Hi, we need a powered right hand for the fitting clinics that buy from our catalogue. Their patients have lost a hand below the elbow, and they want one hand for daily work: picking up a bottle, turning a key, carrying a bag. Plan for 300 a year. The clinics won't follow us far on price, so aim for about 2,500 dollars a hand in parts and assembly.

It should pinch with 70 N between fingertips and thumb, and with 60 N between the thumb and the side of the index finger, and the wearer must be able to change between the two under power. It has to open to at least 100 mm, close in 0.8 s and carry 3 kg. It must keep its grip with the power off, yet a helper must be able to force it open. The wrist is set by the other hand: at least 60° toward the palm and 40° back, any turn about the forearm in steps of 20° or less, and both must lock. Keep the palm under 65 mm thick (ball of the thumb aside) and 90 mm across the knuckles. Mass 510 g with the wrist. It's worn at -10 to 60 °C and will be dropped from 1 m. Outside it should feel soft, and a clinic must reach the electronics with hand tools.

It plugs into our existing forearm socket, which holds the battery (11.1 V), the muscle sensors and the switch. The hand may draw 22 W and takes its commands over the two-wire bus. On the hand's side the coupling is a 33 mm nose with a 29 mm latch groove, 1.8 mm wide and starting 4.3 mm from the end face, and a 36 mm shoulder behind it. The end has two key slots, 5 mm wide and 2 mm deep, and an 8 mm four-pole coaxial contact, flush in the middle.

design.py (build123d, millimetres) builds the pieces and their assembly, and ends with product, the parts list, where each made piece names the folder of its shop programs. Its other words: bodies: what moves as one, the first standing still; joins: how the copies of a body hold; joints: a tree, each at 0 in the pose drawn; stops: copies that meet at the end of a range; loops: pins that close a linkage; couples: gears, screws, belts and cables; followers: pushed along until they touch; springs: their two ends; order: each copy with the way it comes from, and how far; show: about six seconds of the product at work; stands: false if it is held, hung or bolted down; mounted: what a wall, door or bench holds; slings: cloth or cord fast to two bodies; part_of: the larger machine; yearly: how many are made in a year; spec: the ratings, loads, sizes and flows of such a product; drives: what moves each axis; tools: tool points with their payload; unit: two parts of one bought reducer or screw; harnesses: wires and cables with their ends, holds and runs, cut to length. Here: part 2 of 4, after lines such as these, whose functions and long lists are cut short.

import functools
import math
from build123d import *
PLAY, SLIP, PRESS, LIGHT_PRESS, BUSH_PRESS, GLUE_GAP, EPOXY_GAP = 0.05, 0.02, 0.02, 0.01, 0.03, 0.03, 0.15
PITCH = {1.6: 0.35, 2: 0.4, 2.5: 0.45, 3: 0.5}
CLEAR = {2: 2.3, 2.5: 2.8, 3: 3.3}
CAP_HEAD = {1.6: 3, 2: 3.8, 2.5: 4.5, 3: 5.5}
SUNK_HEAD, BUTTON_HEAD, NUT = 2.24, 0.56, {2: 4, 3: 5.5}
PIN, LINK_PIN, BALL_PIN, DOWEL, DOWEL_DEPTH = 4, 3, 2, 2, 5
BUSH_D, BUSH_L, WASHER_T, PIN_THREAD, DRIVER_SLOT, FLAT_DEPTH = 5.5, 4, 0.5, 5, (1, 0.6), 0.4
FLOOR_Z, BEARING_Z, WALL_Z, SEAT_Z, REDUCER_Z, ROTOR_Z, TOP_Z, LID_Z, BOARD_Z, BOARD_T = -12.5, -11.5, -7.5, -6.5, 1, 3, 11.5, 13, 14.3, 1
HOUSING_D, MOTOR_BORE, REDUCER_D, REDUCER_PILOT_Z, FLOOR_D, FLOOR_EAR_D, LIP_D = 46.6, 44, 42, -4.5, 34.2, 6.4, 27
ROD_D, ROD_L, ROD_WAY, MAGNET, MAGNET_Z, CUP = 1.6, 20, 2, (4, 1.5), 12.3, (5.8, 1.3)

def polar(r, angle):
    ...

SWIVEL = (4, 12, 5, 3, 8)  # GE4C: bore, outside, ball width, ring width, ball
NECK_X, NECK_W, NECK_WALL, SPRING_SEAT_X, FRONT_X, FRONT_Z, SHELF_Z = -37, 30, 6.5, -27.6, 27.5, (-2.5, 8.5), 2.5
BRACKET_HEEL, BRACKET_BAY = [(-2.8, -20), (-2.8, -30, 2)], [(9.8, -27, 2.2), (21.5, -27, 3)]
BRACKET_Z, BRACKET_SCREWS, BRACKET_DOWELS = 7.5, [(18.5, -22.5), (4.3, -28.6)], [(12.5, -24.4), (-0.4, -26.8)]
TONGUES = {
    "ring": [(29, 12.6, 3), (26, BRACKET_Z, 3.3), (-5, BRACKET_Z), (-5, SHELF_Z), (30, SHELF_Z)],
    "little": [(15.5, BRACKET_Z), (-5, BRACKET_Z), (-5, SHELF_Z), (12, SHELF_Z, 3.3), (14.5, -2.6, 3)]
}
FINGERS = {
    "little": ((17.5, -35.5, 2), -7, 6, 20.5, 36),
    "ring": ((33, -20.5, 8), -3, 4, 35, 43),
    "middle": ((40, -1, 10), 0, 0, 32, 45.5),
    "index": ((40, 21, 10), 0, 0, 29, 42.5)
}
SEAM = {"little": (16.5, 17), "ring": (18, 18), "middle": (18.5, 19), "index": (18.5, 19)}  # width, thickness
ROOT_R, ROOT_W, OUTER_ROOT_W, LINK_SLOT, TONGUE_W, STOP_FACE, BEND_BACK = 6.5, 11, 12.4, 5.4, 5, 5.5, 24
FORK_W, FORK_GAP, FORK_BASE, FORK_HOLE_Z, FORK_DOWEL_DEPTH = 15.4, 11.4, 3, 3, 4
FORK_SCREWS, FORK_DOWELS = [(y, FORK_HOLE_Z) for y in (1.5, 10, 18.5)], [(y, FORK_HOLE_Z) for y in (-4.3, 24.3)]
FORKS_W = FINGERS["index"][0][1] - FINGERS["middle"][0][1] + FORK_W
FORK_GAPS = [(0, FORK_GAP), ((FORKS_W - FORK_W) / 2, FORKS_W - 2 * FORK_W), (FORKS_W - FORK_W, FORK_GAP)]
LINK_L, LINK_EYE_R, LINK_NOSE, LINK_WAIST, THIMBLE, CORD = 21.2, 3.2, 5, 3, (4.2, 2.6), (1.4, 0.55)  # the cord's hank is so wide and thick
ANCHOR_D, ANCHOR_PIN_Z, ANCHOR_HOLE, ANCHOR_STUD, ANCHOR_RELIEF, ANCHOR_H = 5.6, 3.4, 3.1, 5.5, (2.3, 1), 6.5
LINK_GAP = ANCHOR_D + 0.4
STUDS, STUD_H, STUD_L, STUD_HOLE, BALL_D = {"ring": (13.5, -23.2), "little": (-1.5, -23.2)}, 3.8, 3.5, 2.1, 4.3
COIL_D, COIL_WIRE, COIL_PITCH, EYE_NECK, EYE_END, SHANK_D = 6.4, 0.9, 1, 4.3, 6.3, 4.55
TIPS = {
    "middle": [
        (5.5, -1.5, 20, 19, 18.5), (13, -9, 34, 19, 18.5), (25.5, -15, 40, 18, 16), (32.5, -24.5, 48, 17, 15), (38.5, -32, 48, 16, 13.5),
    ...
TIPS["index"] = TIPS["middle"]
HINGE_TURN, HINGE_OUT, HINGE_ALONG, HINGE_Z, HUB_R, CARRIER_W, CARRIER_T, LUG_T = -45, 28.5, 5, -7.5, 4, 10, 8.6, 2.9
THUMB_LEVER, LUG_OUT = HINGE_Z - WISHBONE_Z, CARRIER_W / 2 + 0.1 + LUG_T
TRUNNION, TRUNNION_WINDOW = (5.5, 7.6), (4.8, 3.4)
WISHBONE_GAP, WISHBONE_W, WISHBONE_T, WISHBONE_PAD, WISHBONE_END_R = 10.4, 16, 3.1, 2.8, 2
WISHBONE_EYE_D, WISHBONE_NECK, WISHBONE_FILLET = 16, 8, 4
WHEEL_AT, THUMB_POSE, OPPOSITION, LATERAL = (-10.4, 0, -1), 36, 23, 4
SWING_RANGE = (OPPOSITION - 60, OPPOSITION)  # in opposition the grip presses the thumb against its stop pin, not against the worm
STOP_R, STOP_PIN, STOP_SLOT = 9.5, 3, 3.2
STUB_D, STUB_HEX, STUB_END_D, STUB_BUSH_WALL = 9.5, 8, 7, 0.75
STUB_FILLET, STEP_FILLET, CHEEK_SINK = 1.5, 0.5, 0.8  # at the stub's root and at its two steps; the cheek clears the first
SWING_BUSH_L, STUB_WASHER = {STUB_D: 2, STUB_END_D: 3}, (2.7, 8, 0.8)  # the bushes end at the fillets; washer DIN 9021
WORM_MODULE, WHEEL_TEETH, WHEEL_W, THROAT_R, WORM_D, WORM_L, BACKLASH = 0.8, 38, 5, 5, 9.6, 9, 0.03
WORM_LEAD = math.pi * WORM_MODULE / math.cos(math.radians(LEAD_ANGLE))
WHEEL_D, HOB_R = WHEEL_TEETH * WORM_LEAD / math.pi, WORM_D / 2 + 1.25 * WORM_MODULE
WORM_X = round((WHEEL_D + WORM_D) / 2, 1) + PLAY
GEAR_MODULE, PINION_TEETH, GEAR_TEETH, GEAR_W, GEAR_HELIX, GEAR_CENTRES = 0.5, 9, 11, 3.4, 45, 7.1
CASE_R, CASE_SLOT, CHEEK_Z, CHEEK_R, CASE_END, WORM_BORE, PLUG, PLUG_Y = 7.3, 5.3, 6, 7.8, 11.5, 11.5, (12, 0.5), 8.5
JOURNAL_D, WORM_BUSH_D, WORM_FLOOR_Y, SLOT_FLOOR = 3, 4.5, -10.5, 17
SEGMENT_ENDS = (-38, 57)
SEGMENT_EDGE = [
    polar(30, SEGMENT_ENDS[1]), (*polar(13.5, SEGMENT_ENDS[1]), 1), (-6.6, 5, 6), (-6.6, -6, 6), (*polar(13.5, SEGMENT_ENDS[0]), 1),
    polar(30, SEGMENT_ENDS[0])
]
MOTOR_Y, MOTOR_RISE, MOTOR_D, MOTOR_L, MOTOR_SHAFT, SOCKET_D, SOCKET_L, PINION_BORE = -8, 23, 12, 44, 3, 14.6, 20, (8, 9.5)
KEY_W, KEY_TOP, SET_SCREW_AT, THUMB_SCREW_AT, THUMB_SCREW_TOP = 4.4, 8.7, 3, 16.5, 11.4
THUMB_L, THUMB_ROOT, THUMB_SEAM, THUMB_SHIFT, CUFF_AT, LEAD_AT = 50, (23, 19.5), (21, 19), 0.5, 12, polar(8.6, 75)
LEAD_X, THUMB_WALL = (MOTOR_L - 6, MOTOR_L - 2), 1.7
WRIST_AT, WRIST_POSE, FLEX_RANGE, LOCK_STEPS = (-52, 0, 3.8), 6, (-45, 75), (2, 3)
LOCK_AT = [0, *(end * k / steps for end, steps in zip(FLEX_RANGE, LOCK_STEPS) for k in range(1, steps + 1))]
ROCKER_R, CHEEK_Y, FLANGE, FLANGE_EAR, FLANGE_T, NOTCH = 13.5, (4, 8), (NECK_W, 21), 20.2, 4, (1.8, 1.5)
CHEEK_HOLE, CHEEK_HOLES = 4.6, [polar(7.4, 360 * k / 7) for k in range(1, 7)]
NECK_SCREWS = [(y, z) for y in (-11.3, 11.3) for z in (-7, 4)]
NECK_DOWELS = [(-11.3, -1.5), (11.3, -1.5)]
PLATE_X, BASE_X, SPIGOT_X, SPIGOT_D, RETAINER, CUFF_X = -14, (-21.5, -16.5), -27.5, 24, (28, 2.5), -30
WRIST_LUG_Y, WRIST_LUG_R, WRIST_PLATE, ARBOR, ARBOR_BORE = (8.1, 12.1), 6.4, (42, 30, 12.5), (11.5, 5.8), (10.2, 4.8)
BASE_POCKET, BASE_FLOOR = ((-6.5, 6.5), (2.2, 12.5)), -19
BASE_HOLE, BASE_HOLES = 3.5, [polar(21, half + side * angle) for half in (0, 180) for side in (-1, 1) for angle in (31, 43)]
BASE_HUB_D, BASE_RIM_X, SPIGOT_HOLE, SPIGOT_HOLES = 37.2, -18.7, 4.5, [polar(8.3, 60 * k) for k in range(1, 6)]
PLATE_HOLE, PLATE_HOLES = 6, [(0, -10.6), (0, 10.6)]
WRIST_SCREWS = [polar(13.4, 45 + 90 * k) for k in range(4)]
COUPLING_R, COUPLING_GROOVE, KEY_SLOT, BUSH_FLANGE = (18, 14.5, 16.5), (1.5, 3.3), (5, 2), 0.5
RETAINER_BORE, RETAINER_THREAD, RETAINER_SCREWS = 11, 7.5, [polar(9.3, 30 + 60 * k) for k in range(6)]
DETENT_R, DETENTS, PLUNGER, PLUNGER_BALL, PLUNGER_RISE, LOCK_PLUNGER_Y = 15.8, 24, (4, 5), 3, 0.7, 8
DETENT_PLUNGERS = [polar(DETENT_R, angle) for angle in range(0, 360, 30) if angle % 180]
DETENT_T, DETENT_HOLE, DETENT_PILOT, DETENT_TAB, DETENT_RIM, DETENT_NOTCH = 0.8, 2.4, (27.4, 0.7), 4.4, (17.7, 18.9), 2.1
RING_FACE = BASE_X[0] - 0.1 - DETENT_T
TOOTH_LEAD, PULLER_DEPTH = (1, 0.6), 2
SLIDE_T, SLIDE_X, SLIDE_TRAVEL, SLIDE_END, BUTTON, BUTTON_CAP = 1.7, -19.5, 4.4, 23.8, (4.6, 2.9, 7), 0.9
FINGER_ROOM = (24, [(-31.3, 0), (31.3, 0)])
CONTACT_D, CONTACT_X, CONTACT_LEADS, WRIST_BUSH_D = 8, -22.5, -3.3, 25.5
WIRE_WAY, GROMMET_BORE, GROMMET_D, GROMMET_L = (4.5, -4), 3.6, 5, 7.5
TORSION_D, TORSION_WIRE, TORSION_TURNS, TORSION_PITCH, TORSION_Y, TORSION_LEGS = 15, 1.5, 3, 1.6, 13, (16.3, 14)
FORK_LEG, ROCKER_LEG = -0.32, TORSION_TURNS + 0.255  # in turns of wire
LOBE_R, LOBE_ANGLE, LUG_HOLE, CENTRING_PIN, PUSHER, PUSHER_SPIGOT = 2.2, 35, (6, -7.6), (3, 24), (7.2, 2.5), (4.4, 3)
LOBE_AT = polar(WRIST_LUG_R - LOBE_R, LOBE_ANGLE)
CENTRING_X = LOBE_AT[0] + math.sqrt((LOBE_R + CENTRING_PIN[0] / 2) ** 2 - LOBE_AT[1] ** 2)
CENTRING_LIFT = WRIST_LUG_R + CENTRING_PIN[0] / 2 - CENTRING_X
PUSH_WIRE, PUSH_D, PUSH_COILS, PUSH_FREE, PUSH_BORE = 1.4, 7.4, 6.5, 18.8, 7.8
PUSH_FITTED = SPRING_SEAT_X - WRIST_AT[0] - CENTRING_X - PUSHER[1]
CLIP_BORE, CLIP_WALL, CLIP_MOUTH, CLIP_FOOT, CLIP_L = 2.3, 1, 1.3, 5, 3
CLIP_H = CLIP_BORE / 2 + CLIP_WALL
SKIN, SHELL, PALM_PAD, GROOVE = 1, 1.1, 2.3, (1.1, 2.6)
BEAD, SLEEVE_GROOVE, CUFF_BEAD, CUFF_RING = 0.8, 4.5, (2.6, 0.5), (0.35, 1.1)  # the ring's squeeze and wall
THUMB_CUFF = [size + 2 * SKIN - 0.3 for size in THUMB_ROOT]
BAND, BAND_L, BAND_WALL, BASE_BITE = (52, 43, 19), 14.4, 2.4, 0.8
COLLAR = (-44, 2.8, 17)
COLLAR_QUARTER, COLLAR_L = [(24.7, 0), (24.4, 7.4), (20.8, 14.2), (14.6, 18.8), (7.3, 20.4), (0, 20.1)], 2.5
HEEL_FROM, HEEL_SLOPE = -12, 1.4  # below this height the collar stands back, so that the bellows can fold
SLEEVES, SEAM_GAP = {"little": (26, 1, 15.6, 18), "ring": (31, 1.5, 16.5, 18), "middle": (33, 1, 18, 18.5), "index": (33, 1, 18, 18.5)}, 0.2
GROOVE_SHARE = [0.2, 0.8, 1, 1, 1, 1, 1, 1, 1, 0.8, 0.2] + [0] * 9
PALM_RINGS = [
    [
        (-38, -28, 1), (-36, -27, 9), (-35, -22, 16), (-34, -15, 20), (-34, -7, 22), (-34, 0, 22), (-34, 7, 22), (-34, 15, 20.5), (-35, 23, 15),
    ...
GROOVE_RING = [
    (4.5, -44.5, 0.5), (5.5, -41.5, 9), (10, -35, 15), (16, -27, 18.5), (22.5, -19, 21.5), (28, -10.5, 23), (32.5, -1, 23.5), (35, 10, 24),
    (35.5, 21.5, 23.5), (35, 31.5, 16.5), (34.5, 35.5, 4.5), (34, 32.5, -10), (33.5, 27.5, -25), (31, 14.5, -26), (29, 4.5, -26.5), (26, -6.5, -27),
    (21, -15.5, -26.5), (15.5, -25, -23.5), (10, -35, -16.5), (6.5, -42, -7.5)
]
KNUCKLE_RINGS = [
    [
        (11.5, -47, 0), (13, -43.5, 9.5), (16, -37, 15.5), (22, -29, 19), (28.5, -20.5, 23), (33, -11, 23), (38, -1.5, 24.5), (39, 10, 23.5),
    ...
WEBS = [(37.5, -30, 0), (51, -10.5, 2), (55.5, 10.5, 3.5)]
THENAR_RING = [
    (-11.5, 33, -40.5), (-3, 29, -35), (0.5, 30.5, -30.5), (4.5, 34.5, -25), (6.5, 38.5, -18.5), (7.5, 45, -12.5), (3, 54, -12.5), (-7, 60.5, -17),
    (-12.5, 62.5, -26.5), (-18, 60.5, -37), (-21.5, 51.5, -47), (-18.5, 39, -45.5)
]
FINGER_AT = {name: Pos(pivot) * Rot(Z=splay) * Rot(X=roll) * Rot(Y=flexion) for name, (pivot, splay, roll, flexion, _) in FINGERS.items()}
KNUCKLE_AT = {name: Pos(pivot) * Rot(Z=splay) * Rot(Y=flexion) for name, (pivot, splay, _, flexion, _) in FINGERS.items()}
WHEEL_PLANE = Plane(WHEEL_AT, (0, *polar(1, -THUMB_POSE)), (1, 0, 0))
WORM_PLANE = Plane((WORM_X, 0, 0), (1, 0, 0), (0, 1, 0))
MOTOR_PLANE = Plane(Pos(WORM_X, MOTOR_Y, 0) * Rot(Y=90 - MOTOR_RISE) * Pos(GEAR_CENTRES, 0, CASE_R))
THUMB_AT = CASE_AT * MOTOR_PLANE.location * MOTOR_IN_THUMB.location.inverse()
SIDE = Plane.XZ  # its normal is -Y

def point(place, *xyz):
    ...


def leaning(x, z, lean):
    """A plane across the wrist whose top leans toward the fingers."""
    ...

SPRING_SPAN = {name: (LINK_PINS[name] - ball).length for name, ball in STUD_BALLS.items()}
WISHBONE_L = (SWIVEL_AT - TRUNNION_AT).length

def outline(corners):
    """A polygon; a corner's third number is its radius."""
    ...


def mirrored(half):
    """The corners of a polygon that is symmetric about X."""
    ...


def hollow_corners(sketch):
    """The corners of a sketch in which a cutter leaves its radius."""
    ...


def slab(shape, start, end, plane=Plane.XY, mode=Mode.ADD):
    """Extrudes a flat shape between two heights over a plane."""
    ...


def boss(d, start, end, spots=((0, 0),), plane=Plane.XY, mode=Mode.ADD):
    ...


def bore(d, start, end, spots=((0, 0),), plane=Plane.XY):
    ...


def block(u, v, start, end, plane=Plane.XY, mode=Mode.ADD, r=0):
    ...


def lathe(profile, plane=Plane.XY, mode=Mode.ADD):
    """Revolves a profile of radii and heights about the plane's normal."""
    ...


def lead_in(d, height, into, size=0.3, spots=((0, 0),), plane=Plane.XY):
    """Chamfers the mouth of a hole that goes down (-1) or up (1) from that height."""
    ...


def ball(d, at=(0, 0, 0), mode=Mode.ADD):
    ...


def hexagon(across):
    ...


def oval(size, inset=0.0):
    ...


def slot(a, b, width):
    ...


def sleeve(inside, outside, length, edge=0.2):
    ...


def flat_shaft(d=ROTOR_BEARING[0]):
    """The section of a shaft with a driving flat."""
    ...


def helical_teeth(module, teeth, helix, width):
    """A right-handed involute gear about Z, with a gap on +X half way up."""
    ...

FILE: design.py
def make_link_anchor():
    r, root, relief = ANCHOR_D / 2, ANCHOR_RELIEF[0] / 2, ANCHOR_RELIEF[1]
    with BuildPart() as anchor:
        lathe(
            [
                (0, -ANCHOR_STUD), (root, -ANCHOR_STUD), (1.5, 1.5 - root - ANCHOR_STUD), (1.5, -relief), (root, -relief), (root, 0), (r, 0),
                (r, ANCHOR_H - 0.5), (r - 0.5, ANCHOR_H), (0, ANCHOR_H)
            ]
        )
        bore(LINK_PIN - PRESS, -r, r, [(0, ANCHOR_PIN_Z)], SIDE)
    return anchor.part


def link_leg(width, side=1):
    """The plan of one leg of a finger link, from the anchor's side to the middle of the finger."""
    rear, front = LINK_GAP / 2 + THIMBLE[1] / 2, THIMBLE[1] / 2
    middle = [(-5, rear), (LINK_EYE_R, rear), (LINK_L - LINK_NOSE, front), (LINK_L + 5, front)]
    return outline([(x, side * y + k * width / 2) for k in (-1, 1) for x, y in middle[::-k]])


def make_link_cord():
    r = THIMBLE[0] / 2
    slant = math.degrees(math.asin((2 * r + CORD[1]) / LINK_L))
    with BuildPart() as cord:
        with BuildSketch(mode=Mode.PRIVATE) as side:
            for end, turn in ((0, 0), (LINK_L, 180)):
                with BuildSketch(mode=Mode.PRIVATE) as bight:
                    Circle(r + CORD[1])
                    Circle(r, mode=Mode.SUBTRACT)
                    add(outline([(0, 0), polar(9, slant - 90), (9, 0), polar(9, 90 - slant)]), mode=Mode.SUBTRACT)
                add(Pos(end, 0) * Rot(Z=turn) * bight.sketch)
            with Locations((LINK_L / 2, 0)):
                for turn in (-slant, slant):
                    Rectangle(LINK_L * math.cos(math.radians(slant)), CORD[1], turn)
        slab(side.sketch, -LINK_L, LINK_L, SIDE)
        slab(link_leg(CORD[0]), -LINK_EYE_R, LINK_EYE_R, mode=Mode.INTERSECT)
    return cord.part


def make_thimble(length):
    with BuildPart() as thimble:
        boss(THIMBLE[0], 0, length)
        bore(LINK_PIN + PLAY, 0, length)
    return thimble.part


def link_body():
    """A finger link with its cords and thimbles, as one solid."""
    with BuildPart() as body:
        with BuildSketch(SIDE) as side:
            Circle(LINK_EYE_R)
            with Locations(Pos(LINK_L, 0) * Rot(Z=180)):
                Circle(LINK_EYE_R)
            add(outline(mirrored([(0, LINK_EYE_R + 0.1), (LINK_L / 2, LINK_WAIST / 2 - 0.3, 18), (LINK_L, LINK_EYE_R + 0.1)])))
            add(outline(mirrored([(-5, LINK_EYE_R - 0.05), (LINK_L + 5, LINK_EYE_R - 0.05)])), mode=Mode.INTERSECT)
        extrude(amount=LINK_L, both=True)
        rear, front, gap = LINK_GAP / 2 + THIMBLE[1], THIMBLE[1], LINK_GAP / 2
        half = [(13, 0.8, 0.8), (LINK_EYE_R, gap), (-5, gap), (-5, rear), (LINK_EYE_R, rear), (LINK_L - LINK_NOSE, front), (LINK_L + 5, front)]
        slab(outline(mirrored(half)), -5, 5, mode=Mode.INTERSECT)
    return body.part


def make_finger_link():
    """Polyurethane of 55 Shore D round two cords: the cords pull, and the waist folds under a push of about 50 N."""
    with BuildPart() as link:
        add(link_body())
        bore(THIMBLE[0], -LINK_L, LINK_L, [(0, 0), (LINK_L, 0)], SIDE)
        for turn in (0, 180):
            add(Rot(X=turn) * make_link_cord(), mode=Mode.SUBTRACT)
    return link.part


def make_ball_link():
    """The eye of a ball link; the spring's end coils are potted onto its shank."""
    with BuildPart() as eye:
        boss(6.2, -1.1, 1.1)
        lathe([(0, 2.5), (1.05, 2.5), (SHANK_D / 2, EYE_NECK), (SHANK_D / 2, EYE_END), (0, EYE_END)], Plane.YZ)
        ball(BALL_D + 0.08, mode=Mode.SUBTRACT)
    return eye.part


def make_ball_stud():
    with BuildPart() as stud:
        ball(BALL_D)
        boss(1.8, -STUD_H, -1)
        slab(hexagon(3.5), -STUD_H, 0.9 - STUD_H)
        boss(2, -STUD_H - STUD_L, -STUD_H)
    return stud.part


def make_link_ball():
    with BuildPart() as hollow:
        ball(BALL_D)
        boss(2.8, 0.1 - LINK_SLOT / 2, LINK_SLOT / 2 - 0.1)
        bore(BALL_PIN, -LINK_SLOT, LINK_SLOT)
    return hollow.part


def make_follower_spring(name):
    """Wound nearly close: it pulls the finger shut at 3 N/mm, pushes it open, and bows aside when the finger is knocked shut."""
    with BuildPart() as spring:
        boss(COIL_D, 0, SPRING_SPAN[name] - 2 * EYE_NECK)
        bore(COIL_D - 2 * COIL_WIRE, 0, SPRING_SPAN[name])
    return spring.part


def make_thumb_link():
    """A wishbone from the crank's swivel bearing to a cross pin in the carrier's trunnion."""
    x, inner, outer, neck, ring, pad = WISHBONE_L, WISHBONE_GAP / 2, WISHBONE_W / 2, WISHBONE_NECK / 2, WISHBONE_EYE_D, WISHBONE_PAD
    arms = [(x, neck), (15, neck, 6), (6, outer, 6), (-pad, outer), (-pad, inner), (5.6, inner, 2.2), (10, 2, 2.2)]
    with BuildPart() as link:
        with BuildSketch(Plane.XY.offset(-pad)) as plan:
            with Locations(Pos(x, 0) * Rot(Z=180)):
                Circle(ring / 2)
            add(outline(mirrored(arms)))
            fillet([v for v in plan.vertices() if abs((Vector(v) - Vector(x, 0)).length - ring / 2) < 1e-4], WISHBONE_FILLET)
        extrude(amount=WISHBONE_T)
        boss(ring, 0, SWIVEL[3] / 2, [(x, 0)])
        for a, b in ((inner, outer), (-outer, -inner)):
            block((-pad, pad), (a, b), 0, pad)
        slab(outline(mirrored([(-pad, pad, WISHBONE_END_R), (2 * x, pad)])), -outer, outer, SIDE, Mode.INTERSECT)
        bore(LINK_PIN - PRESS, -outer, outer, plane=SIDE)
        bore(SWIVEL[1] + GLUE_GAP, -SWIVEL[3] / 2, pad, [(x, 0)])
        bore(SWIVEL[1] - 2, -pad, pad, [(x, 0)])
        lead_in(SWIVEL[1], SWIVEL[3] / 2, -1, spots=[(x, 0)])
    return link.part


def make_trunnion():
    """Turns in the carrier's lever, so that the wishbone follows the crank sideways without sliding."""
    with BuildPart() as trunnion:
        boss(TRUNNION[0] - PLAY, -TRUNNION[1] / 2, TRUNNION[1] / 2)
        chamfer(trunnion.edges().filter_by(GeomType.CIRCLE), 0.3)
        bore(LINK_PIN + PLAY, -TRUNNION[0], TRUNNION[0], plane=SIDE)
    return trunnion.part


def make_swivel_ring():
    with BuildPart() as ring:
        boss(SWIVEL[1], -SWIVEL[3] / 2, SWIVEL[3] / 2)
        ball(SWIVEL[4] + 0.06, mode=Mode.SUBTRACT)
    return ring.part


def make_swivel_ball():
    with BuildPart() as inner:
        ball(SWIVEL[4])
        boss(SWIVEL[1], -SWIVEL[2] / 2, SWIVEL[2] / 2, mode=Mode.INTERSECT)
        bore(SWIVEL[0], -SWIVEL[2], SWIVEL[2])
        for side in (-1, 1):
            lead_in(SWIVEL[0], side * SWIVEL[2] / 2, -side)
    return inner.part


# Knuckles


def make_finger_fork():
    """The forks of both fingers in one piece, reamed in line; the origin is the middle finger's knuckle."""
    pivot = FINGERS["middle"][0]
    back, low, high = FRONT_X - pivot[0], FRONT_Z[0] - pivot[2], FRONT_Z[1] - pivot[2]
    base = Plane.YZ.shift_origin((0, -pivot[1], -pivot[2]))
    with BuildPart() as fork:
        slab(
            outline([(back, low), (back + 3.5, low, 2), (6.4, -0.6, 4.2), (0.8, 6.2, 4.2), (back + 3.5, high, 4), (back, high)]),
            FORK_W / 2 - FORKS_W,
            FORK_W / 2,
            SIDE
        )
        for y, gap in FORK_GAPS:
            block((back + FORK_BASE, 10), (y - gap / 2, y + gap / 2), low, 10, mode=Mode.SUBTRACT)
        bore(PIN + PLAY, -FORKS_W, FORK_W, plane=SIDE)
        lead_in(PIN + PLAY, FORK_W / 2 - FORKS_W, 1, plane=SIDE)
        bore(CLEAR[2.5], back, back + FORK_BASE, FORK_SCREWS, base)
        bore(DOWEL + SLIP, back, back + FORK_BASE, FORK_DOWELS, base)
    return fork.part


def make_knuckle_pin():
    """Runs through both forks, with a screw in each end."""
    with BuildPart() as pin:
        add(make_dowel(PIN, FORKS_W))
        bore(2.5 - PITCH[2.5], 0, FORKS_W)
        for start in (0, FORKS_W - PIN_THREAD):
            bore(2.5, start, start + PIN_THREAD)
    return pin.part


def make_pivot_bush():
    return sleeve(PIN + PLAY, BUSH_D + BUSH_PRESS, BUSH_L)


def tongue_side(name):
    """A tongue seen along Y. Its nose stops the finger from being bent back."""
    (x, _, z), stop = FINGERS[name][0], BEND_BACK - FINGERS[name][3]
    reach = STOP_FACE + TONGUE_W / 2 * math.tan(math.radians(FINGERS[name][1]))
    nose = [(*tuple(point(Pos(x, z) * Rot(Z=stop), reach, up))[:2], r) for up, r in ((-4.6, 4), (5, 0.5))]
    return outline(nose + TONGUES[name])


def make_outer_bracket():
    """Carries the ring and little fingers on two tongues."""

    def flank(name, along, side, r=0):
        (x, y, _), splay = FINGERS[name][:2]
        return (*tuple(point(Pos(x, y) * Rot(Z=splay), along, side * TONGUE_W / 2))[:2], r)

    plan = [
        flank("ring", -9.5, -1, 2.2), flank("ring", 10, -1), flank("ring", 10, 1), flank("ring", -18, 1), *BRACKET_HEEL,
        flank("little", -12, -1, 2), flank("little", 10, -1), flank("little", 10, 1), flank("little", -8, 1, 2.2), *BRACKET_BAY
    ]
    with BuildPart() as bracket:
        slab(tongue_side("ring"), 0, -BRACKET_BAY[0][1] + 2.5, SIDE)
        slab(tongue_side("little"), -BRACKET_BAY[0][1] + 2.5, 45, SIDE)
        slab(outline(plan), -10, 20, mode=Mode.INTERSECT)
        bore(HOUSING_D + 1.2, 0, TOP_Z)
        for name in STUDS:
            bore(PIN - PRESS, -TONGUE_W, TONGUE_W, plane=Plane(KNUCKLE_AT[name] * SIDE.location))
        bore(CLEAR[3], 0, TOP_Z, BRACKET_SCREWS)
        bore(DOWEL + SLIP, 0, TOP_Z, BRACKET_DOWELS)
    return bracket.part


# Thumb drive


def carrier_stub():
    """Two journals with the segment's hexagon between them; each stands on a fillet."""
    inner, outer, step, end = (STUB_D - PLAY) / 2, (STUB_END_D - PLAY) / 2, WHEEL_W / 2, CHEEK_Z + 0.1
    with BuildPart() as stub:
        boss(2 * STUB_D, step, end + 0.5)
        slab(hexagon(STUB_HEX + PRESS), -end, step)
        fillet(stub.edges().filter_by(GeomType.LINE).filter_by_position(Axis.Z, step - 0.1, step + 0.1), STEP_FILLET)
        lathe(
            [
                (0, -end), (outer - 0.3, -end), (outer, 0.3 - end), (outer, -step, STEP_FILLET), (inner, -step), (inner, end, STUB_FILLET),
                (inner + STUB_FILLET, end), (inner + STUB_FILLET, end + 0.5), (0, end + 0.5)
            ],
            mode=Mode.INTERSECT
        )
    return stub.part

def make_thumb_carrier():
    half, end = CARRIER_T / 2, -THUMB_LEVER - TRUNNION[1] / 2
    with BuildPart() as carrier:
        slab(outline([(-half, HUB_R), (-half, end), (half, end), (half, HUB_R, 3.9)]), -CARRIER_W / 2, CARRIER_W / 2, SIDE)
        with BuildPart(mode=Mode.SUBTRACT):  # the lever's end is round, for the wishbone to swing on
            boss(2 * CARRIER_W, end, end + TRUNNION[1] + 0.7)
            bore(CARRIER_W - 0.1, end, 0)
        with BuildPart():  # the root's fillet runs out at the sides and the top
            add(WHEEL_PLANE * carrier_stub())
            block((2 * WHEEL_AT[0], 0), (-CARRIER_W / 2, CARRIER_W / 2), end, HUB_R, mode=Mode.INTERSECT)
        bore(2.5, -CHEEK_Z - 0.1, PIN_THREAD - CHEEK_Z, plane=WHEEL_PLANE)
        bore(BUSH_D, -CARRIER_W, CARRIER_W, plane=SIDE)
        bore(TRUNNION[0], end, end + TRUNNION[1] + 0.6)
        reach = (TRUNNION_WINDOW[0] - TRUNNION_WINDOW[1]) / 2
        slab(slot((-reach, -THUMB_LEVER), (reach, -THUMB_LEVER), TRUNNION_WINDOW[1]), -CARRIER_W, CARRIER_W, SIDE, Mode.SUBTRACT)
    return carrier.part


def stop_slot():
    """The stop pin's way; the motor's encoder counts from its end."""
    spare = math.degrees((STOP_SLOT - STOP_PIN) / 2 / STOP_R)
    with BuildSketch() as shape:
        SlotArc(Edge.make_three_point_arc(*(polar(STOP_R, -a) for a in (SWING_RANGE[0] + spare, 0, SWING_RANGE[1] - spare))), STOP_SLOT)
    return shape.sketch.face()


def worm_gap(z):
    """The tooth gap on +X at that height, as a hob of the worm's size leaves it when it is fed straight in."""
    r, slope, screw = WHEEL_D / 2, math.tan(math.radians(20)), WORM_LEAD / 2 / math.pi
    flanks = []
    for side in (-1, 1):
        flank = []
        for k in range(5):
            reach = HOB_R - 0.6 * k * WORM_MODULE  # from the hob's axis
            deep = math.sqrt(reach**2 - z**2)
            x = r + WORM_D / 2 - deep
            y = side * (WORM_LEAD / 4 + BACKLASH / 2 - (reach - WORM_D / 2) * slope) + screw * math.asin(z / reach)
            touch = (r - x) / (side * slope * deep / reach + screw * z / reach**2)  # there the flank's normal meets the pitch point
            flank.append(Vector(x, touch, z).rotate(Axis.Z, math.degrees((y - touch) / r)))
        flanks.append(flank)
    mouth = Wire.make_polygon([flanks[0][-1], *(flank[-1] + Vector(2, 0) for flank in flanks), flanks[1][-1]], close=False)
    root = Edge.make_three_point_arc(flanks[1][0], (r + WORM_D / 2 - math.sqrt(HOB_R**2 - z**2), screw * math.asin(z / HOB_R), z), flanks[0][0])
    return Wire([Edge.make_spline(flanks[0]), *mouth.edges(), Edge.make_spline(flanks[1][::-1]), root])


def segment_blank():
    tip = WHEEL_D / 2 + WORM_MODULE
    with BuildPart() as blank:
        slab(outline(SEGMENT_EDGE), -WHEEL_W / 2, WHEEL_W / 2)
        boss(2 * (tip + 1), -WHEEL_W, WHEEL_W, plane=Plane.XY.rotated((0, 0, 180)), mode=Mode.INTERSECT)
        slab(stop_slot(), -WHEEL_W, WHEEL_W, mode=Mode.SUBTRACT)
    return blank.part


def make_worm_segment():
    """Throated: its teeth wrap round the worm and bear along a line, with 340 MPa at the 3.6 N m of a key pinch."""
    pitch = 360 / WHEEL_TEETH
    gap = Solid.make_loft([worm_gap(k * (WHEEL_W / 4 + PLAY)) for k in range(-2, 3)])
    with BuildPart() as segment:
        add(segment_blank())
        Torus(WHEEL_D / 2 + WORM_MODULE + THROAT_R, THROAT_R, rotation=(0, 0, 180), mode=Mode.SUBTRACT)
        for k in range(round(SEGMENT_ENDS[0] / pitch), round(SEGMENT_ENDS[1] / pitch) + 1):
            add(Rot(Z=k * pitch) * gap, mode=Mode.SUBTRACT)
        slab(hexagon(STUB_HEX), -WHEEL_W, WHEEL_W, mode=Mode.SUBTRACT)
        chamfer(segment.edges(Select.LAST).group_by(Axis.Z)[-1], STEP_FILLET)
    return segment.part


def socket_section(play=0.0):
    """The motor's socket with the key that clocks the thumb."""
    with BuildSketch() as shape:
        with Locations(Rot(Z=-90)):
            Circle(SOCKET_D / 2 + play)
        add(Rot(Z=-90) * outline(mirrored([(0, KEY_W / 2 + play), (KEY_TOP + play, KEY_W / 2 + play)])))
        fillet(hollow_corners(shape), 2.15 - play)
    return shape.sketch.face()


def make_thumb_housing():
    near, far, flange = MOTOR_Y - KEY_TOP, MOTOR_Y + SOCKET_D / 2, SOCKET_D / 2 + 0.3
    side = lambda across, along, r=0: (*tuple(MOTOR_PLANE.from_local_coords((across, 0, along)))[::2], r)
    with BuildPart() as housing:
        slab(
            outline(mirrored([(-CHEEK_R, CHEEK_Z), (WORM_X - 5, CHEEK_Z, 3), (WORM_X - 2, CASE_R, 3), (WORM_X + CASE_R, CASE_R, CASE_R)])),
            -CASE_END,
            -near,
            SIDE
        )
        slab(
            outline([(WORM_X - 7, 0), (WORM_X - 7, -CHEEK_Z), side(5.2, -10.7, 2), side(flange, -2.5, 2), side(flange, 0), side(-flange, 0)]),
            -far - 0.3,
            -near,
            SIDE
        )
        slab(
            outline([(50, near), (50, CASE_END), (13, CASE_END, 4), (-CHEEK_R, 6.5, 7.5), (-CHEEK_R, -5.6, 7.5), (22, near, 4)]),
            -20,
            20,
            mode=Mode.INTERSECT
        )
        slab(socket_section(), 0, SOCKET_L, MOTOR_PLANE)
        block((-10, SLOT_FLOOR), (-20, 20), -CASE_SLOT / 2, CASE_SLOT / 2, mode=Mode.SUBTRACT)
        bore(STUB_D + 2 * STUB_BUSH_WALL, 0, CHEEK_Z)
        lead_in(STUB_D + 2 * STUB_BUSH_WALL, CHEEK_Z, -1, CHEEK_SINK)
        bore(STUB_END_D + 2 * STUB_BUSH_WALL, -CHEEK_Z, 0)
        bore(STOP_PIN - PRESS, -CHEEK_Z, CHEEK_Z, [(STOP_R, 0)])
        bore(WORM_BORE, WORM_FLOOR_Y, CASE_END, plane=WORM_PLANE)
        bore(PLUG[0], PLUG_Y - 1, CASE_END, plane=WORM_PLANE)
        bore(WORM_BUSH_D, near, 0, plane=WORM_PLANE)
        bore(MOTOR_D + PLAY, 0, SOCKET_L, plane=MOTOR_PLANE)
        bore(PINION_BORE[0], -PINION_BORE[1], 0, plane=MOTOR_PLANE)
        bore(2, 0, KEY_TOP, [(0, SET_SCREW_AT), (0, THUMB_SCREW_AT)], Plane(MOTOR_PLANE.location * SIDE.location))
    return housing.part


def make_swing_bush(d):
    return sleeve(d, d + 2 * STUB_BUSH_WALL + BUSH_PRESS, SWING_BUSH_L[d])


def worm_profile():
    tip, journal, seat = WORM_D / 2 + WORM_MODULE, (JOURNAL_D - 0.04) / 2, (JOURNAL_D + PRESS) / 2
    low, gear, collar = WORM_FLOOR_Y - 2.5, MOTOR_Y + GEAR_W / 2, PLUG_Y - PLAY
    return [
        (0, low), (journal - 0.3, low), (journal, low + 0.3), (journal, gear - GEAR_W), (seat, gear - GEAR_W + 0.2), (seat, gear), (2.4, gear),
        (2.4, -WORM_L / 2, 0.5), (tip, -WORM_L / 2), (tip, WORM_L / 2), (2.4, WORM_L / 2, 0.5), (2.4, collar), (journal, collar),
        (journal, collar + 2.2), (journal - 0.3, collar + 2.5), (0, collar + 2.5)
    ]


def make_worm():
    """One start, right-handed, with a tooth toward -X half way along."""
    tip, root = WORM_D / 2 + WORM_MODULE, WORM_D / 2 - 1.25 * WORM_MODULE
    gap = lambda r: WORM_LEAD / 4 + (r - WORM_D / 2) * math.tan(math.radians(20))
    with BuildPart() as worm:
        lathe(worm_profile())
        groove = SIDE * outline([(root, -gap(root)), (tip + 0.1, -gap(tip + 0.1)), (tip + 0.1, gap(tip + 0.1)), (root, gap(root))])
        turn = Solid.sweep(groove, Wire([Edge.make_helix(WORM_LEAD, WORM_LEAD, WORM_D / 2)]), is_frenet=True)
        for k in range(-3, 3):
            add(Pos(Z=k * WORM_LEAD) * turn, mode=Mode.SUBTRACT)
    return worm.part


def make_helical_gear():
    with BuildPart() as gear:
        add(helical_teeth(GEAR_MODULE, GEAR_TEETH, GEAR_HELIX, GEAR_W))
        bore(JOURNAL_D, -GEAR_W, GEAR_W)
    return gear.part


def make_helical_pinion():
    with BuildPart() as pinion:
        add(helical_teeth(GEAR_MODULE, PINION_TEETH, GEAR_HELIX, GEAR_W))
        slab(flat_shaft(MOTOR_SHAFT + PLAY), -GEAR_W, GEAR_W, mode=Mode.SUBTRACT)
    return pinion.part


def make_worm_bush():
    r, top = (WORM_BUSH_D + BUSH_PRESS) / 2, MOTOR_Y - GEAR_W / 2 - PLAY - WORM_FLOOR_Y
    with BuildPart() as bush:
        lathe([(JOURNAL_D / 2, -3), (r - 0.3, -3), (r, -2.7), (r, 0), (3, 0), (3, top), (JOURNAL_D / 2, top)])
    return bush.part


def make_worm_plug():
    """Takes the worm's thrust and sets its end play."""
    length = CASE_END - PLUG_Y
    with BuildPart() as plug:
        add(sleeve(JOURNAL_D, PLUG[0], length, 0.35))
        block((-PLUG[0], PLUG[0]), (-DRIVER_SLOT[0] / 2, DRIVER_SLOT[0] / 2), length - DRIVER_SLOT[1], length, mode=Mode.SUBTRACT)
    return plug.part


def make_thumb_motor():
    pilot = PINION_BORE[0] / 2 - PLAY
    with BuildPart() as motor:
        lathe(
            [
                (MOTOR_SHAFT / 2 + 0.03, -1), (pilot, -1), (pilot, 0), (MOTOR_D / 2, 0), (MOTOR_D / 2, MOTOR_L, 0.5), (0, MOTOR_L), (0, 10.1),
                (MOTOR_SHAFT / 2 + 0.03, 10.1)
            ]
        )
        slab(slot((0, 0), LEAD_AT, 2.4), *LEAD_X)
    return motor.part


def make_thumb_motor_shaft():
    with BuildPart() as shaft:
        boss(MOTOR_SHAFT, GEAR_W / 2 - CASE_R, 10)
        slab(flat_shaft(MOTOR_SHAFT), -CASE_R - GEAR_W / 2, 0)
    return shaft.part


# Wrist

TOOTH_Y = [(-CHEEK_Y[1], -CHEEK_Y[0]), CHEEK_Y]
TORSION_STARTS = (TORSION_Y, -TORSION_Y - TORSION_PITCH * TORSION_TURNS)


def leg_holes(turns):
    """Where the legs of the two centring springs lie, so many turns of wire from the first coil."""
    return [(y + TORSION_PITCH * turns, TORSION_D / 2) for y in TORSION_STARTS]


def make_wrist_rocker():
    front, edge = NECK_X - WRIST_AT[0], FLANGE[1] / 2
    toward_arm = lambda flexion: Rot(Z=flexion - WRIST_POSE)
    nose = lambda flexion, across, back=0: tuple(point(toward_arm(flexion), PLATE_X + back, across, 0))[:2]
    up, down = FLEX_RANGE
    lower = [nose(down, -0.5, 1.5), nose(down, -3.5), (*nose(down, -7), 1), (front - FLANGE_T, -edge), (front - 1, -edge)]
    upper = [(front - 1, edge), (front - FLANGE_T, edge), (5, 13.5, 6), (*nose(up, 7), 1), nose(up, 3.5), nose(up, 0.5, 1.5)]
    with BuildPart() as rocker:
        with BuildSketch(mode=Mode.PRIVATE) as cheek:
            Circle(ROCKER_R)
            # Two noses meet the fork's plate at the ends of the range.
            add(outline([(0, 0), *lower, *upper]))
            add(slot((CENTRING_X - 0.2, 0), (CENTRING_X + CENTRING_LIFT + 0.2, 0), CENTRING_PIN[0] + PLAY), mode=Mode.SUBTRACT)
            for flexion in LOCK_AT:
                add(toward_arm(flexion) * slot((NOTCH[1] - ROCKER_R - 0.3, 0), (-ROCKER_R - 2, 0), NOTCH[0]), mode=Mode.SUBTRACT)
        for start, end in TOOTH_Y:
            slab(cheek.sketch, start, end, SIDE)
        half, ear = FLANGE[0] / 2, FLANGE_EAR
        corners = [(-half, -edge, 3), (half, -edge, 3), (half, 1, 6), (ear, 6.2, 2), (ear, 8.7, 2), (half, edge, 4), (-half, edge, 3)]
        slab(outline(corners), front - FLANGE_T, front, Plane.YZ)
        block((-PUSH_BORE / 2, PUSH_BORE / 2), (-7.5, PUSH_BORE / 2), 0, front, Plane.YZ, Mode.SUBTRACT, 2.2)
        bore(CHEEK_HOLE, -CHEEK_Y[1], CHEEK_Y[1], CHEEK_HOLES, SIDE)
        block((-3.5, 3.5), (6, 20), 0, front, Plane.YZ, Mode.SUBTRACT, 2.2)  # way for the wires
        bore(CLEAR[3], 0, front, NECK_SCREWS, Plane.YZ)
        bore(DOWEL + PLAY, 0, front, NECK_DOWELS, Plane.YZ)
        bore(TORSION_WIRE + 0.2, 0, front, leg_holes(ROCKER_LEG), Plane.YZ)
        bore(BUSH_D, -CHEEK_Y[1], CHEEK_Y[1], plane=SIDE)
    return rocker.part


def make_wrist_fork():
    r, notch = WRIST_LUG_R, LOBE_AT[0] - LOBE_AT[1] + LOBE_R * math.sqrt(2)
    with BuildPart() as fork:
        slab(oval(WRIST_PLATE), BASE_X[1], PLATE_X, Plane.YZ)
        bore(FINGER_ROOM[0], BASE_X[1], PLATE_X, FINGER_ROOM[1], Plane.YZ)
        with BuildSketch(mode=Mode.PRIVATE) as lug:
            add(slot((2 * PLATE_X, 0), (0, 0), 2 * r))
            split(bisect_by=Plane.YZ.offset(PLATE_X))
            add(Rot(Z=WRIST_POSE) * outline([(notch, 0, 1.1), (notch + r, -r), (notch + r, r)]), mode=Mode.SUBTRACT)
            fillet(lug.vertices().sort_by(Axis.X)[-2:], LOBE_R)
        for side in (-1, 1):
            slab(lug.sketch, side * WRIST_LUG_Y[0], side * WRIST_LUG_Y[1], SIDE)
        bore(LUG_HOLE[0], -WRIST_LUG_Y[1], WRIST_LUG_Y[1], [(LUG_HOLE[1], 0)], SIDE)
        bore(PIN - PRESS, -WRIST_LUG_Y[1], WRIST_LUG_Y[1], plane=SIDE)
        slab(slot((0.25 - CHEEK_Y[1], 0), (CHEEK_Y[1] + SLIDE_TRAVEL - 0.25, 0), NOTCH[0]), BASE_X[1], NOTCH[1] - ROCKER_R, Plane.YZ, Mode.SUBTRACT)
        bore(WIRE_WAY[0], BASE_X[1], PLATE_X, [(0, WIRE_WAY[1])], Plane.YZ)
        bore(PLATE_HOLE, BASE_X[1], PLATE_X, PLATE_HOLES, Plane.YZ)
        bore(CLEAR[2.5], BASE_X[1], PLATE_X, WRIST_SCREWS, Plane.YZ)
        lead_in(CLEAR[2.5], PLATE_X, -1, (2.5 * SUNK_HEAD - CLEAR[2.5]) / 2, WRIST_SCREWS, Plane.YZ)
        bore(TORSION_WIRE + 0.1, BASE_X[1], PLATE_X, leg_holes(FORK_LEG), Plane.YZ)
    return fork.part


def make_wrist_base():
    with BuildPart() as base:
        slab(oval(BAND, BAND_WALL - BASE_BITE), BASE_RIM_X, BASE_X[1], Plane.YZ)
        boss(BASE_HUB_D, *BASE_X, plane=Plane.YZ)
        boss(SPIGOT_D - PLAY, SPIGOT_X, BASE_X[0], plane=Plane.YZ)
        chamfer(base.edges().sort_by(Axis.X)[0], 0.3)
        block((-30, 30), (-NOTCH[0] / 2, NOTCH[0] / 2), SLIDE_X - PLAY, BASE_X[1], Plane.YZ, Mode.SUBTRACT)
        for side in (-1, 1):
            block(sorted((side * (SLIDE_END - SLIDE_TRAVEL - 2.3), side * 35)), (-4.5, 4.5), *BASE_X, Plane.YZ, Mode.SUBTRACT, 1.1)
        bore(FINGER_ROOM[0], *BASE_X, FINGER_ROOM[1], Plane.YZ)  # a fingertip follows the button in
        for side in (-1, 1):
            block(BASE_POCKET[0], sorted(side * z for z in BASE_POCKET[1]), BASE_FLOOR, BASE_X[1], Plane.YZ, Mode.SUBTRACT, 2.5)
        bore(BASE_HOLE, *BASE_X, BASE_HOLES, Plane.YZ)
        bore(SPIGOT_HOLE, SPIGOT_X, SLIDE_X - 1, SPIGOT_HOLES, Plane.YZ)
        bore(CONTACT_D + GLUE_GAP, SPIGOT_X, CONTACT_X, plane=Plane.YZ)
        bore(GROMMET_D, CONTACT_X - 0.5, BASE_X[1], [(0, WIRE_WAY[1])], Plane.YZ)
        bore(PLUNGER[0] + GLUE_GAP, SPIGOT_X, SLIDE_X + 0.8, [(LOCK_PLUNGER_Y, 0)], Plane.YZ)
        bore(PLUNGER[0] + GLUE_GAP, *BASE_X, DETENT_PLUNGERS, Plane.YZ)
        bore(2.5, *BASE_X, WRIST_SCREWS, Plane.YZ)
        bore(2.5, SPIGOT_X, SPIGOT_X + RETAINER_THREAD, RETAINER_SCREWS, Plane.YZ)
    return base.part


def make_lock_slide():
    """Two teeth lock the flexion in the rocker's notches, and a dog the rotation in those of the detent plate."""
    end, flank = SLIDE_END - SLIDE_TRAVEL, DETENT_RIM[0] + 0.1
    dog = [(RING_FACE + 0.05, end), (RING_FACE + 0.05, flank), (BASE_X[0] + 0.1, flank), (SLIDE_X, flank - 0.5, 0.6)]
    back, front, tip = SLIDE_X, BASE_X[1] - 0.1, NOTCH[1] - ROCKER_R - 0.3
    teeth = [corner for a, b in TOOTH_Y for corner in ((front, a), (tip, a), (tip, b), (front, b))]
    dents = [
        corner for y in (LOCK_PLUNGER_Y, LOCK_PLUNGER_Y - SLIDE_TRAVEL) for corner in ((back, y + 1.45), (back + 0.85, y, 1.1), (back, y - 1.45))
    ]
    with BuildPart() as slide:
        slab(outline([(back, -SLIDE_END), (front, -SLIDE_END), *teeth, (front, end), *dog, *dents]), -SLIDE_T / 2, SLIDE_T / 2)
        bore(1.2, -SLIDE_T, SLIDE_T, [(front, side * (CHEEK_Y[1] + 0.6)) for side in (-1, 1)])  # reliefs at the stops
        for y, _ in TOOTH_Y:  # lead-ins, which find a notch from 3 degrees aside
            for side in (-1, 1):
                wedge = [(y, side * (SLIDE_T / 2 - TOOTH_LEAD[1])), (y + TOOTH_LEAD[0], side * SLIDE_T / 2), (y, side * SLIDE_T / 2)]
                slab(outline(wedge), PLATE_X, tip, Plane.YZ, Mode.SUBTRACT)
    return slide.part


def make_lock_button():
    """Pressed through the soft cuff."""
    with BuildPart() as button:
        slab(oval((BUTTON[0], BUTTON[2], 1.5)), -BUTTON_CAP, BUTTON[1] - BUTTON_CAP)
        fillet(button.edges().group_by(Axis.Z)[0], 0.5)
        block((-BUTTON[0], BUTTON[0]), (-SLIDE_T / 2 - PLAY, SLIDE_T / 2 + PLAY), 0, BUTTON[1], mode=Mode.SUBTRACT)
    return button.part


def centring_coil():
    return Plane((0, 0, 0), (0, 0, 1), (0, 1, 0)) * Edge.make_helix(TORSION_PITCH, TORSION_PITCH * (TORSION_TURNS - WRIST_POSE / 360), TORSION_D / 2)


def make_centring_spring():
    coil = centring_coil()
    with BuildPart() as spring:
        boss(TORSION_D + TORSION_WIRE + 0.02, TORSION_WIRE / 2, -(coil @ 1).Y - TORSION_WIRE / 2, plane=SIDE)
        bore(TORSION_D - TORSION_WIRE - 0.02, -10, 10, plane=SIDE)
        for end, length in enumerate((-TORSION_LEGS[0], TORSION_LEGS[1])):
            boss(TORSION_WIRE, 0, length, plane=Plane(coil @ end, z_dir=coil % end))
    return spring.part


def make_centring_pusher():
    """Carries the centring pin across it; its spigot stands in the spring."""
    r, half, spigot, end = PUSHER[0] / 2, PUSHER[1], PUSHER_SPIGOT[0] / 2, PUSHER[1] + PUSHER_SPIGOT[1]
    with BuildPart() as pusher:
        lathe([(0, -half), (r - 0.8, -half), (r, 0.8 - half), (r, half), (spigot, half), (spigot, end - 0.5), (spigot - 0.5, end), (0, end)])
        bore(CENTRING_PIN[0] - PLAY, -r, r, plane=SIDE)
    return pusher.part


def make_pusher_spring():
    with BuildPart() as spring:
        boss(PUSH_D, 0, PUSH_FITTED)
        bore(PUSH_D - 2 * PUSH_WIRE, 0, PUSH_FITTED)
    return spring.part


def make_wrist_pin():
    """Its head stops on the fork's lug and is the arbor of the centring spring; the thread takes a puller."""
    r, head, tip = PIN / 2, ARBOR[0] / 2, CHEEK_Y[0] - WRIST_LUG_Y[1]
    with BuildPart() as pin:
        lathe([(0, tip), (r - 0.3, tip), (r, tip + 0.5), (r, 0), (head, 0), (head, ARBOR[1] - 0.4), (head - 0.4, ARBOR[1]), (0, ARBOR[1])])
        bore(ARBOR_BORE[0], ARBOR[1] - ARBOR_BORE[1], ARBOR[1])
        bore(2, -PULLER_DEPTH, ARBOR[1])
    return pin.part


def make_coupling_ring():
    face, inner, (outer, groove, nose) = RING_FACE, WRIST_BUSH_D / 2, COUPLING_R
    far, near = (face - depth for depth in COUPLING_GROOVE)
    pilot, top, recess, shoulder = DETENT_PILOT[0] / 2, face + DETENT_PILOT[1], RETAINER[0] / 2 + 0.25, SPIGOT_X + PLAY + BUSH_FLANGE
    with BuildPart() as ring:
        lathe(
            [
                (inner, top), (pilot, top), (pilot, face), (outer - 0.3, face), (outer, face - 0.3), (outer, far), (groove, far), (groove, near),
                (nose, near), (nose, CUFF_X + 0.8), (nose - 0.8, CUFF_X), (recess, CUFF_X), (recess, shoulder), (inner, shoulder)
            ],
            Plane.YZ
        )
        block((-outer, outer), (-DETENT_TAB / 2, DETENT_TAB / 2), face, top, Plane.YZ, Mode.SUBTRACT)
        block((-DETENT_TAB / 2, DETENT_TAB / 2), (-outer, outer), face, top, Plane.YZ, Mode.SUBTRACT)
        block((-outer, outer), (-KEY_SLOT[0] / 2, KEY_SLOT[0] / 2), CUFF_X, CUFF_X + KEY_SLOT[1], Plane.YZ, Mode.SUBTRACT)
    return ring.part


def make_detent_plate():
    """The hardened track of the plungers' balls, with a notch for the lock at each step; four tabs key it to the coupling ring."""
    with BuildPart() as plate:
        with BuildSketch():
            Circle(DETENT_RIM[1])
            with PolarLocations(DETENT_RIM[0] + 1, DETENTS):
                RectangleRounded(2, DETENT_NOTCH, 0.25, mode=Mode.SUBTRACT)
            Circle(DETENT_PILOT[0] / 2 + 0.1, mode=Mode.SUBTRACT)
            with PolarLocations(DETENT_PILOT[0] / 2, 4):
                Rectangle(DETENT_PILOT[0] - WRIST_BUSH_D - 0.3, DETENT_TAB - 0.1)
            with PolarLocations(DETENT_R, DETENTS):
                Circle(DETENT_HOLE / 2, mode=Mode.SUBTRACT)
        extrude(amount=DETENT_T)
    return plate.part


def make_wrist_bush():
    """Its flange is the retainer's thrust face."""
    inner, outer, length = (SPIGOT_D + PLAY) / 2, (WRIST_BUSH_D + PLAY) / 2, BASE_X[0] - SPIGOT_X - 0.3
    with BuildPart() as bush:
        lathe(
            [
                (inner, 0), (RETAINER[0] / 2, 0), (RETAINER[0] / 2, BUSH_FLANGE), (outer, BUSH_FLANGE), (outer, length - 0.2), (outer - 0.2, length),
                (inner, length)
            ]
        )
    return bush.part


def make_wire_grommet():
    """Its shoulder lies behind the fork's plate."""
    r, inner, body, step = (WIRE_WAY[0] + BUSH_PRESS) / 2, GROMMET_BORE / 2, GROMMET_D / 2 - PLAY, BASE_X[1] - PLATE_X
    with BuildPart() as grommet:
        lathe([(inner, -GROMMET_L), (body, -GROMMET_L), (body, step), (r, step), (r, 0.4), (r - 0.2, 0.6), (inner, 0.6)])
    return grommet.part


def make_retainer():
    with BuildPart() as retainer:
        boss(RETAINER[0], 0, RETAINER[1])
        bore(RETAINER_BORE, 0, RETAINER[1])
        bore(CLEAR[2.5], 0, RETAINER[1], RETAINER_SCREWS)
        lead_in(CLEAR[2.5], 0, 1, (2.5 * SUNK_HEAD - CLEAR[2.5]) / 2, RETAINER_SCREWS)
    return retainer.part


def make_contact_plug():
    """Four concentric poles, which turn on the socket's contact pins."""
    with BuildPart() as plug:
        boss(CONTACT_D, 0, CONTACT_X - CUFF_X)
        for r in (0.7, 1.7, 2.7):
            lathe([(r, 0), (r + 0.35, 0), (r + 0.35, 0.4), (r, 0.4)], mode=Mode.SUBTRACT)
    return plug.part


def make_plunger_body():
    with BuildPart() as body:
        boss(PLUNGER[0], 0, PLUNGER[1])
        bore(PLUNGER_BALL + 0.1, 0, PLUNGER_BALL + 0.1)
    return body.part


def make_plunger_ball():
    with BuildPart() as sphere:
        ball(PLUNGER_BALL)
    return sphere.part


def make_cable_clip():
    """The lead runs along Z; the foot lies toward -Y."""
    with BuildPart() as clip:
        with BuildSketch():
            Circle(CLIP_H)
            with Locations((0, 0.6 - CLIP_H)):
                Rectangle(CLIP_FOOT, 1.2)
            Circle(CLIP_BORE / 2, mode=Mode.SUBTRACT)
            with Locations((0, CLIP_H)):
                Rectangle(CLIP_MOUTH, 2 * CLIP_H, mode=Mode.SUBTRACT)
        extrude(amount=CLIP_L / 2, both=True)
    return clip.part


# Standard parts


@functools.cache
def make_screw(standard, d, length):
    head = {"ISO4762": [(d / 2, 0), (CAP_HEAD[d] / 2, 0), (CAP_HEAD[d] / 2, d, 0.2), (0, d)],
            "ISO4026": [(d / 2, 0), (0, 0)],
            "ISO7380": [(d / 2, 0), (0.94 * d, 0), (0.94 * d, BUTTON_HEAD * d, 0.45 * d), (0, BUTTON_HEAD * d)],
            "ISO10642": [(d / 2, (1 - SUNK_HEAD) * d / 2), (SUNK_HEAD * d / 2, 0), (0, 0)]}[standard]
    with BuildPart() as screw:
        lathe([(0, -length), (0.38 * d, -length), (d / 2, 0.12 * d - length), *head])
        slab(hexagon((0.45 if standard == "ISO4026" else 0.62) * d), head[-1][1] - 0.4 * d, head[-1][1], mode=Mode.SUBTRACT)
    return screw.part


@functools.cache
def make_dowel(d, length):
    with BuildPart() as dowel:
        boss(d, 0, length)
        chamfer(dowel.edges().filter_by(GeomType.CIRCLE), d / 10)
    return dowel.part


def make_grooved_pin(d, length):
    with BuildPart() as pin:
        add(make_dowel(d, length))
        boss(d + 0.08, length / 3, 2 * length / 3)
    return pin.part


def make_nut(d):
    with BuildPart() as nut:
        slab(hexagon(NUT[d]), 0, 0.8 * d)
        bore(d, 0, d)
    return nut.part


def make_washer():
    return sleeve(2.7, 6, WASHER_T, 0.05)


def make_stub_washer():
    return sleeve(*STUB_WASHER, 0.05)


def make_magnet():
    with BuildPart() as magnet:
        boss(MAGNET[0], 0, MAGNET[1])
    return magnet.part


# Sculpted surfaces: a cage of rings, smoothed as a Catmull-Clark surface with one bicubic patch for each of its fields


def between(ring, following):
    return [(ring[k - 1], ring[k], following[k], following[k - 1]) for k in range(len(ring))]


def round_ring(place, width, thickness, count=8):
    """Cage points whose smoothed curve is an ellipse across X; they run from -Y over the top."""
    grow = 3 / (2 + math.cos(2 * math.pi / count))
    return [point(place, 0, -polar(grow * width / 2, 360 * k / count)[0], polar(grow * thickness / 2, 360 * k / count)[1]) for k in range(count)]


def outward(points, fields):
    normals = {}
    for a, b, c, d in fields:
        normal = (points[d] - points[b]).cross(points[c] - points[a])
        for corner in (a, b, c, d):
            normals[corner] = normals.get(corner, Vector()) + normal / math.sqrt(normal.length)
    return {corner: normal.normalized() for corner, normal in normals.items()}


def patches(points, fields):
    """The 4 x 4 control points of each field."""
    around, inner = {}, {}
    for field in fields:
        for corner in field:
            around.setdefault(corner, []).append(field)
    for field in fields:
        for k, corner in enumerate(field):
            n = len(around[corner])
            inner[field, corner] = [(n * a + 2 * b + c + 2 * d) / (n + 5) for a, b, c, d in zip(*(points[field[k - j]] for j in range(4)))]
    mean = lambda corner, other: tuple(sum(v) / len(v) for v in zip(*(inner[f, corner] for f in around[corner] if other in f)))
    return {(a, b, c, d): [[mean(a, a), mean(a, b), mean(b, a), mean(b, b)],
                           [mean(a, d), tuple(inner[(a, b, c, d), a]), tuple(inner[(a, b, c, d), b]), mean(b, c)],
                           [mean(d, a), tuple(inner[(a, b, c, d), d]), tuple(inner[(a, b, c, d), c]), mean(c, b)],
                           [mean(d, d), mean(d, c), mean(c, d), mean(c, c)]] for a, b, c, d in fields}


def rim(nets, fields, beside=None):
    """The free edges of these fields, or those that they share with the fields beside them."""
    sides, others = ({(field[k], field[(k + 1) % 4]): (field, k) for field in some for k in range(4)} for some in (fields, beside or fields))
    curves = lambda net: (net[0], [row[3] for row in net], net[3][::-1], [row[0] for row in net[::-1]])
    return [Edge.make_bezier(*curves(nets[field])[k]) for (a, b), (field, k) in sides.items() if ((b, a) in others) == bool(beside)]


def sewn(faces):
    solid = Solid(Shell(faces))
    return solid if solid.volume > 0 else Solid(solid.wrapped.Reversed())

@functools.cache
def cage():
    """The skin from the collar to the seams of fingers and thumb: its points, and its fields by zone."""
    points, zones = {}, {}

    def ring(name, places):
        points.update({(name, k): Vector(at) for k, at in enumerate(places)})
        return [(name, k) for k in range(len(places))]

    quarter = [(-y, z) for y, z in COLLAR_QUARTER] + COLLAR_QUARTER[-2:0:-1]
    collar = [
        ring(
            f"collar {k}",
            [
                leaning(*COLLAR).from_local_coords((side * y, side * z, k * COLLAR_L + max(0, HEEL_FROM - side * z) * HEEL_SLOPE))
                for side in (1, -1) for y, z in quarter
            ]
        )
        for k in (-1, 0, 1)
    ]
    palm = [ring(f"palm {k}", row) for k, row in enumerate(PALM_RINGS)]
    across = [(Vector(b) - Vector(a)).normalized() * GROOVE[0] for a, b in zip(PALM_RINGS[-1], KNUCKLE_RINGS[0])]
    groove = [ring(f"groove {k}", [Vector(at) + step * k for at, step in zip(GROOVE_RING, across)]) for k in (-2, -1, 0, 1, 2)]
    knuckles = [ring(f"knuckles {k}", row) for k, row in enumerate(KNUCKLE_RINGS)]
    tube = lambda rings: [field for a, b in zip(rings, rings[1:]) for field in between(a, b)]
    zones["beyond"], zones["hand"], zones["knuckles"] = tube(collar[:2]), tube(collar[1:] + palm + groove[:3]), tube(groove[2:] + knuckles)
    # The thumb's sleeve leaves between the last three rings of the palm.
    zones["hand"] = [field for field in zones["hand"] if not set(field) & set(palm[-2][11:14])]
    opening = [palm[-2][14], *palm[-1][14:9:-1], palm[-2][10], *palm[-3][10:15]]
    cuff = [ring(f"thumb {k}", round_ring(THUMB_AT * Pos(X=CUFF_AT + CUFF_BEAD[0] * k), *THUMB_CUFF, 12)) for k in (-2, -1, 0, 1)]
    zones["hand"] += tube([opening, ring("thenar", THENAR_RING), *cuff[:3]])
    zones["beyond"] += tube(cuff[2:])
    webs = [knuckles[-1][0], *ring("webs", WEBS), knuckles[-1][10]]
    for n, (name, place) in enumerate(FINGER_AT.items()):
        root = [webs[n], *knuckles[-1][2 * n + 1:2 * n + 4], webs[n + 1], *knuckles[-1][17 - 2 * n:20 - 2 * n]]
        along, up, width, thickness = SLEEVES[name]
        rings = [ring(f"{name} {k}", round_ring(place * Pos(X=FINGERS[name][4] - SEAM_GAP + 3 * k), *SEAM[name])) for k in (-1, 0, 1)]
        zones["knuckles"] += tube([root, ring(name, round_ring(place * Pos(along, 0, up), width, thickness)), *rings[:2]])
        zones["beyond"] += tube(rings[1:])
    normals = outward(points, sum(zones.values(), []))
    for corner, share in zip(groove[2], GROOVE_SHARE):
        points[corner] -= normals[corner] * GROOVE[1] * share
    return points, normals, zones


@functools.cache
def skin_at(depth):
    points, normals, zones = cage()
    return patches({corner: tuple(points[corner] - normal * depth) for corner, normal in normals.items()}, sum(zones.values(), []))


def wall(*courses):
    """A wall of the skin's shape; each course is some fields, and the two depths between which it lies under them."""
    depths = sorted({depth for _, *both in courses for depth in both})
    filled = [dict.fromkeys(field for fields, outer, inner in courses if outer <= depth < inner for field in fields) for depth in depths]
    faces = []
    for k, nets in enumerate(map(skin_at, depths)):
        over, under = filled[k - 1], filled[k]
        faces += [Face.make_bezier_surface(nets[field]) for field in over | under if (field in over) != (field in under)]
        faces += [Face.make_surface_from_curves(a, b) for a, b in zip(rim(skin_at(depths[k - 1]), over), rim(nets, over))]
    return sewn(faces)


def layer(fields, outer, inner):
    return wall((fields, outer, inner))


def beads(zone):
    """The fields of a cover that carry a bead: at the groove, and at the ends of its sleeves."""
    ends = lambda *names: [field for field in cage()[2][zone] if any(ring in [f"{name} 0" for name in names] for ring, _ in field)]
    return [(fields, SKIN, SKIN + depth) for fields, depth in ((ends("groove", *FINGERS), BEAD), (ends("thumb"), CUFF_BEAD[1])) if fields]


def palm_fields(columns, rings):
    return [field for field in cage()[2]["hand"] + cage()[2]["knuckles"] if all(name in rings and k in columns for name, k in field)]


def tip_cage(name, wall=0.0, last=None):
    """The cage of a tip from its seam at the origin; with a wall, of the core inside."""
    seam = THUMB_SEAM if name == "thumb" else SEAM[name]
    rows = [(-1, 0, 0, *seam), (0, 0, 0, *seam), (1, 0, 0, *seam), *TIPS[name][:last]]
    places = [Pos(along, 0, up) * Rot(Y=bend) for along, up, bend, _, _ in rows]
    points = {
        (n, k): at for n, (place, row) in enumerate(zip(places, rows)) for k, at in enumerate(round_ring(place, row[3] - 2 * wall, row[4] - 2 * wall))
    }
    points["end"] = point(places[-1], 0.5 if wall else 1.5, 0, 0)
    rings = [[(n, k) for k in range(8)] for n in range(len(rows))]
    return points, [field for a, b in zip(rings, rings[1:]) for field in between(a, b)] + [
        (rings[-1][k - 2], rings[-1][k - 1], rings[-1][k], "end") for k in range(0, 8, 2)
    ]


def tip_solid(points, fields):
    nets = patches(points, fields)
    return sewn([Face.make_bezier_surface(nets[field]) for field in fields[8:]] + [Face(Wire(rim(nets, fields[8:])))])
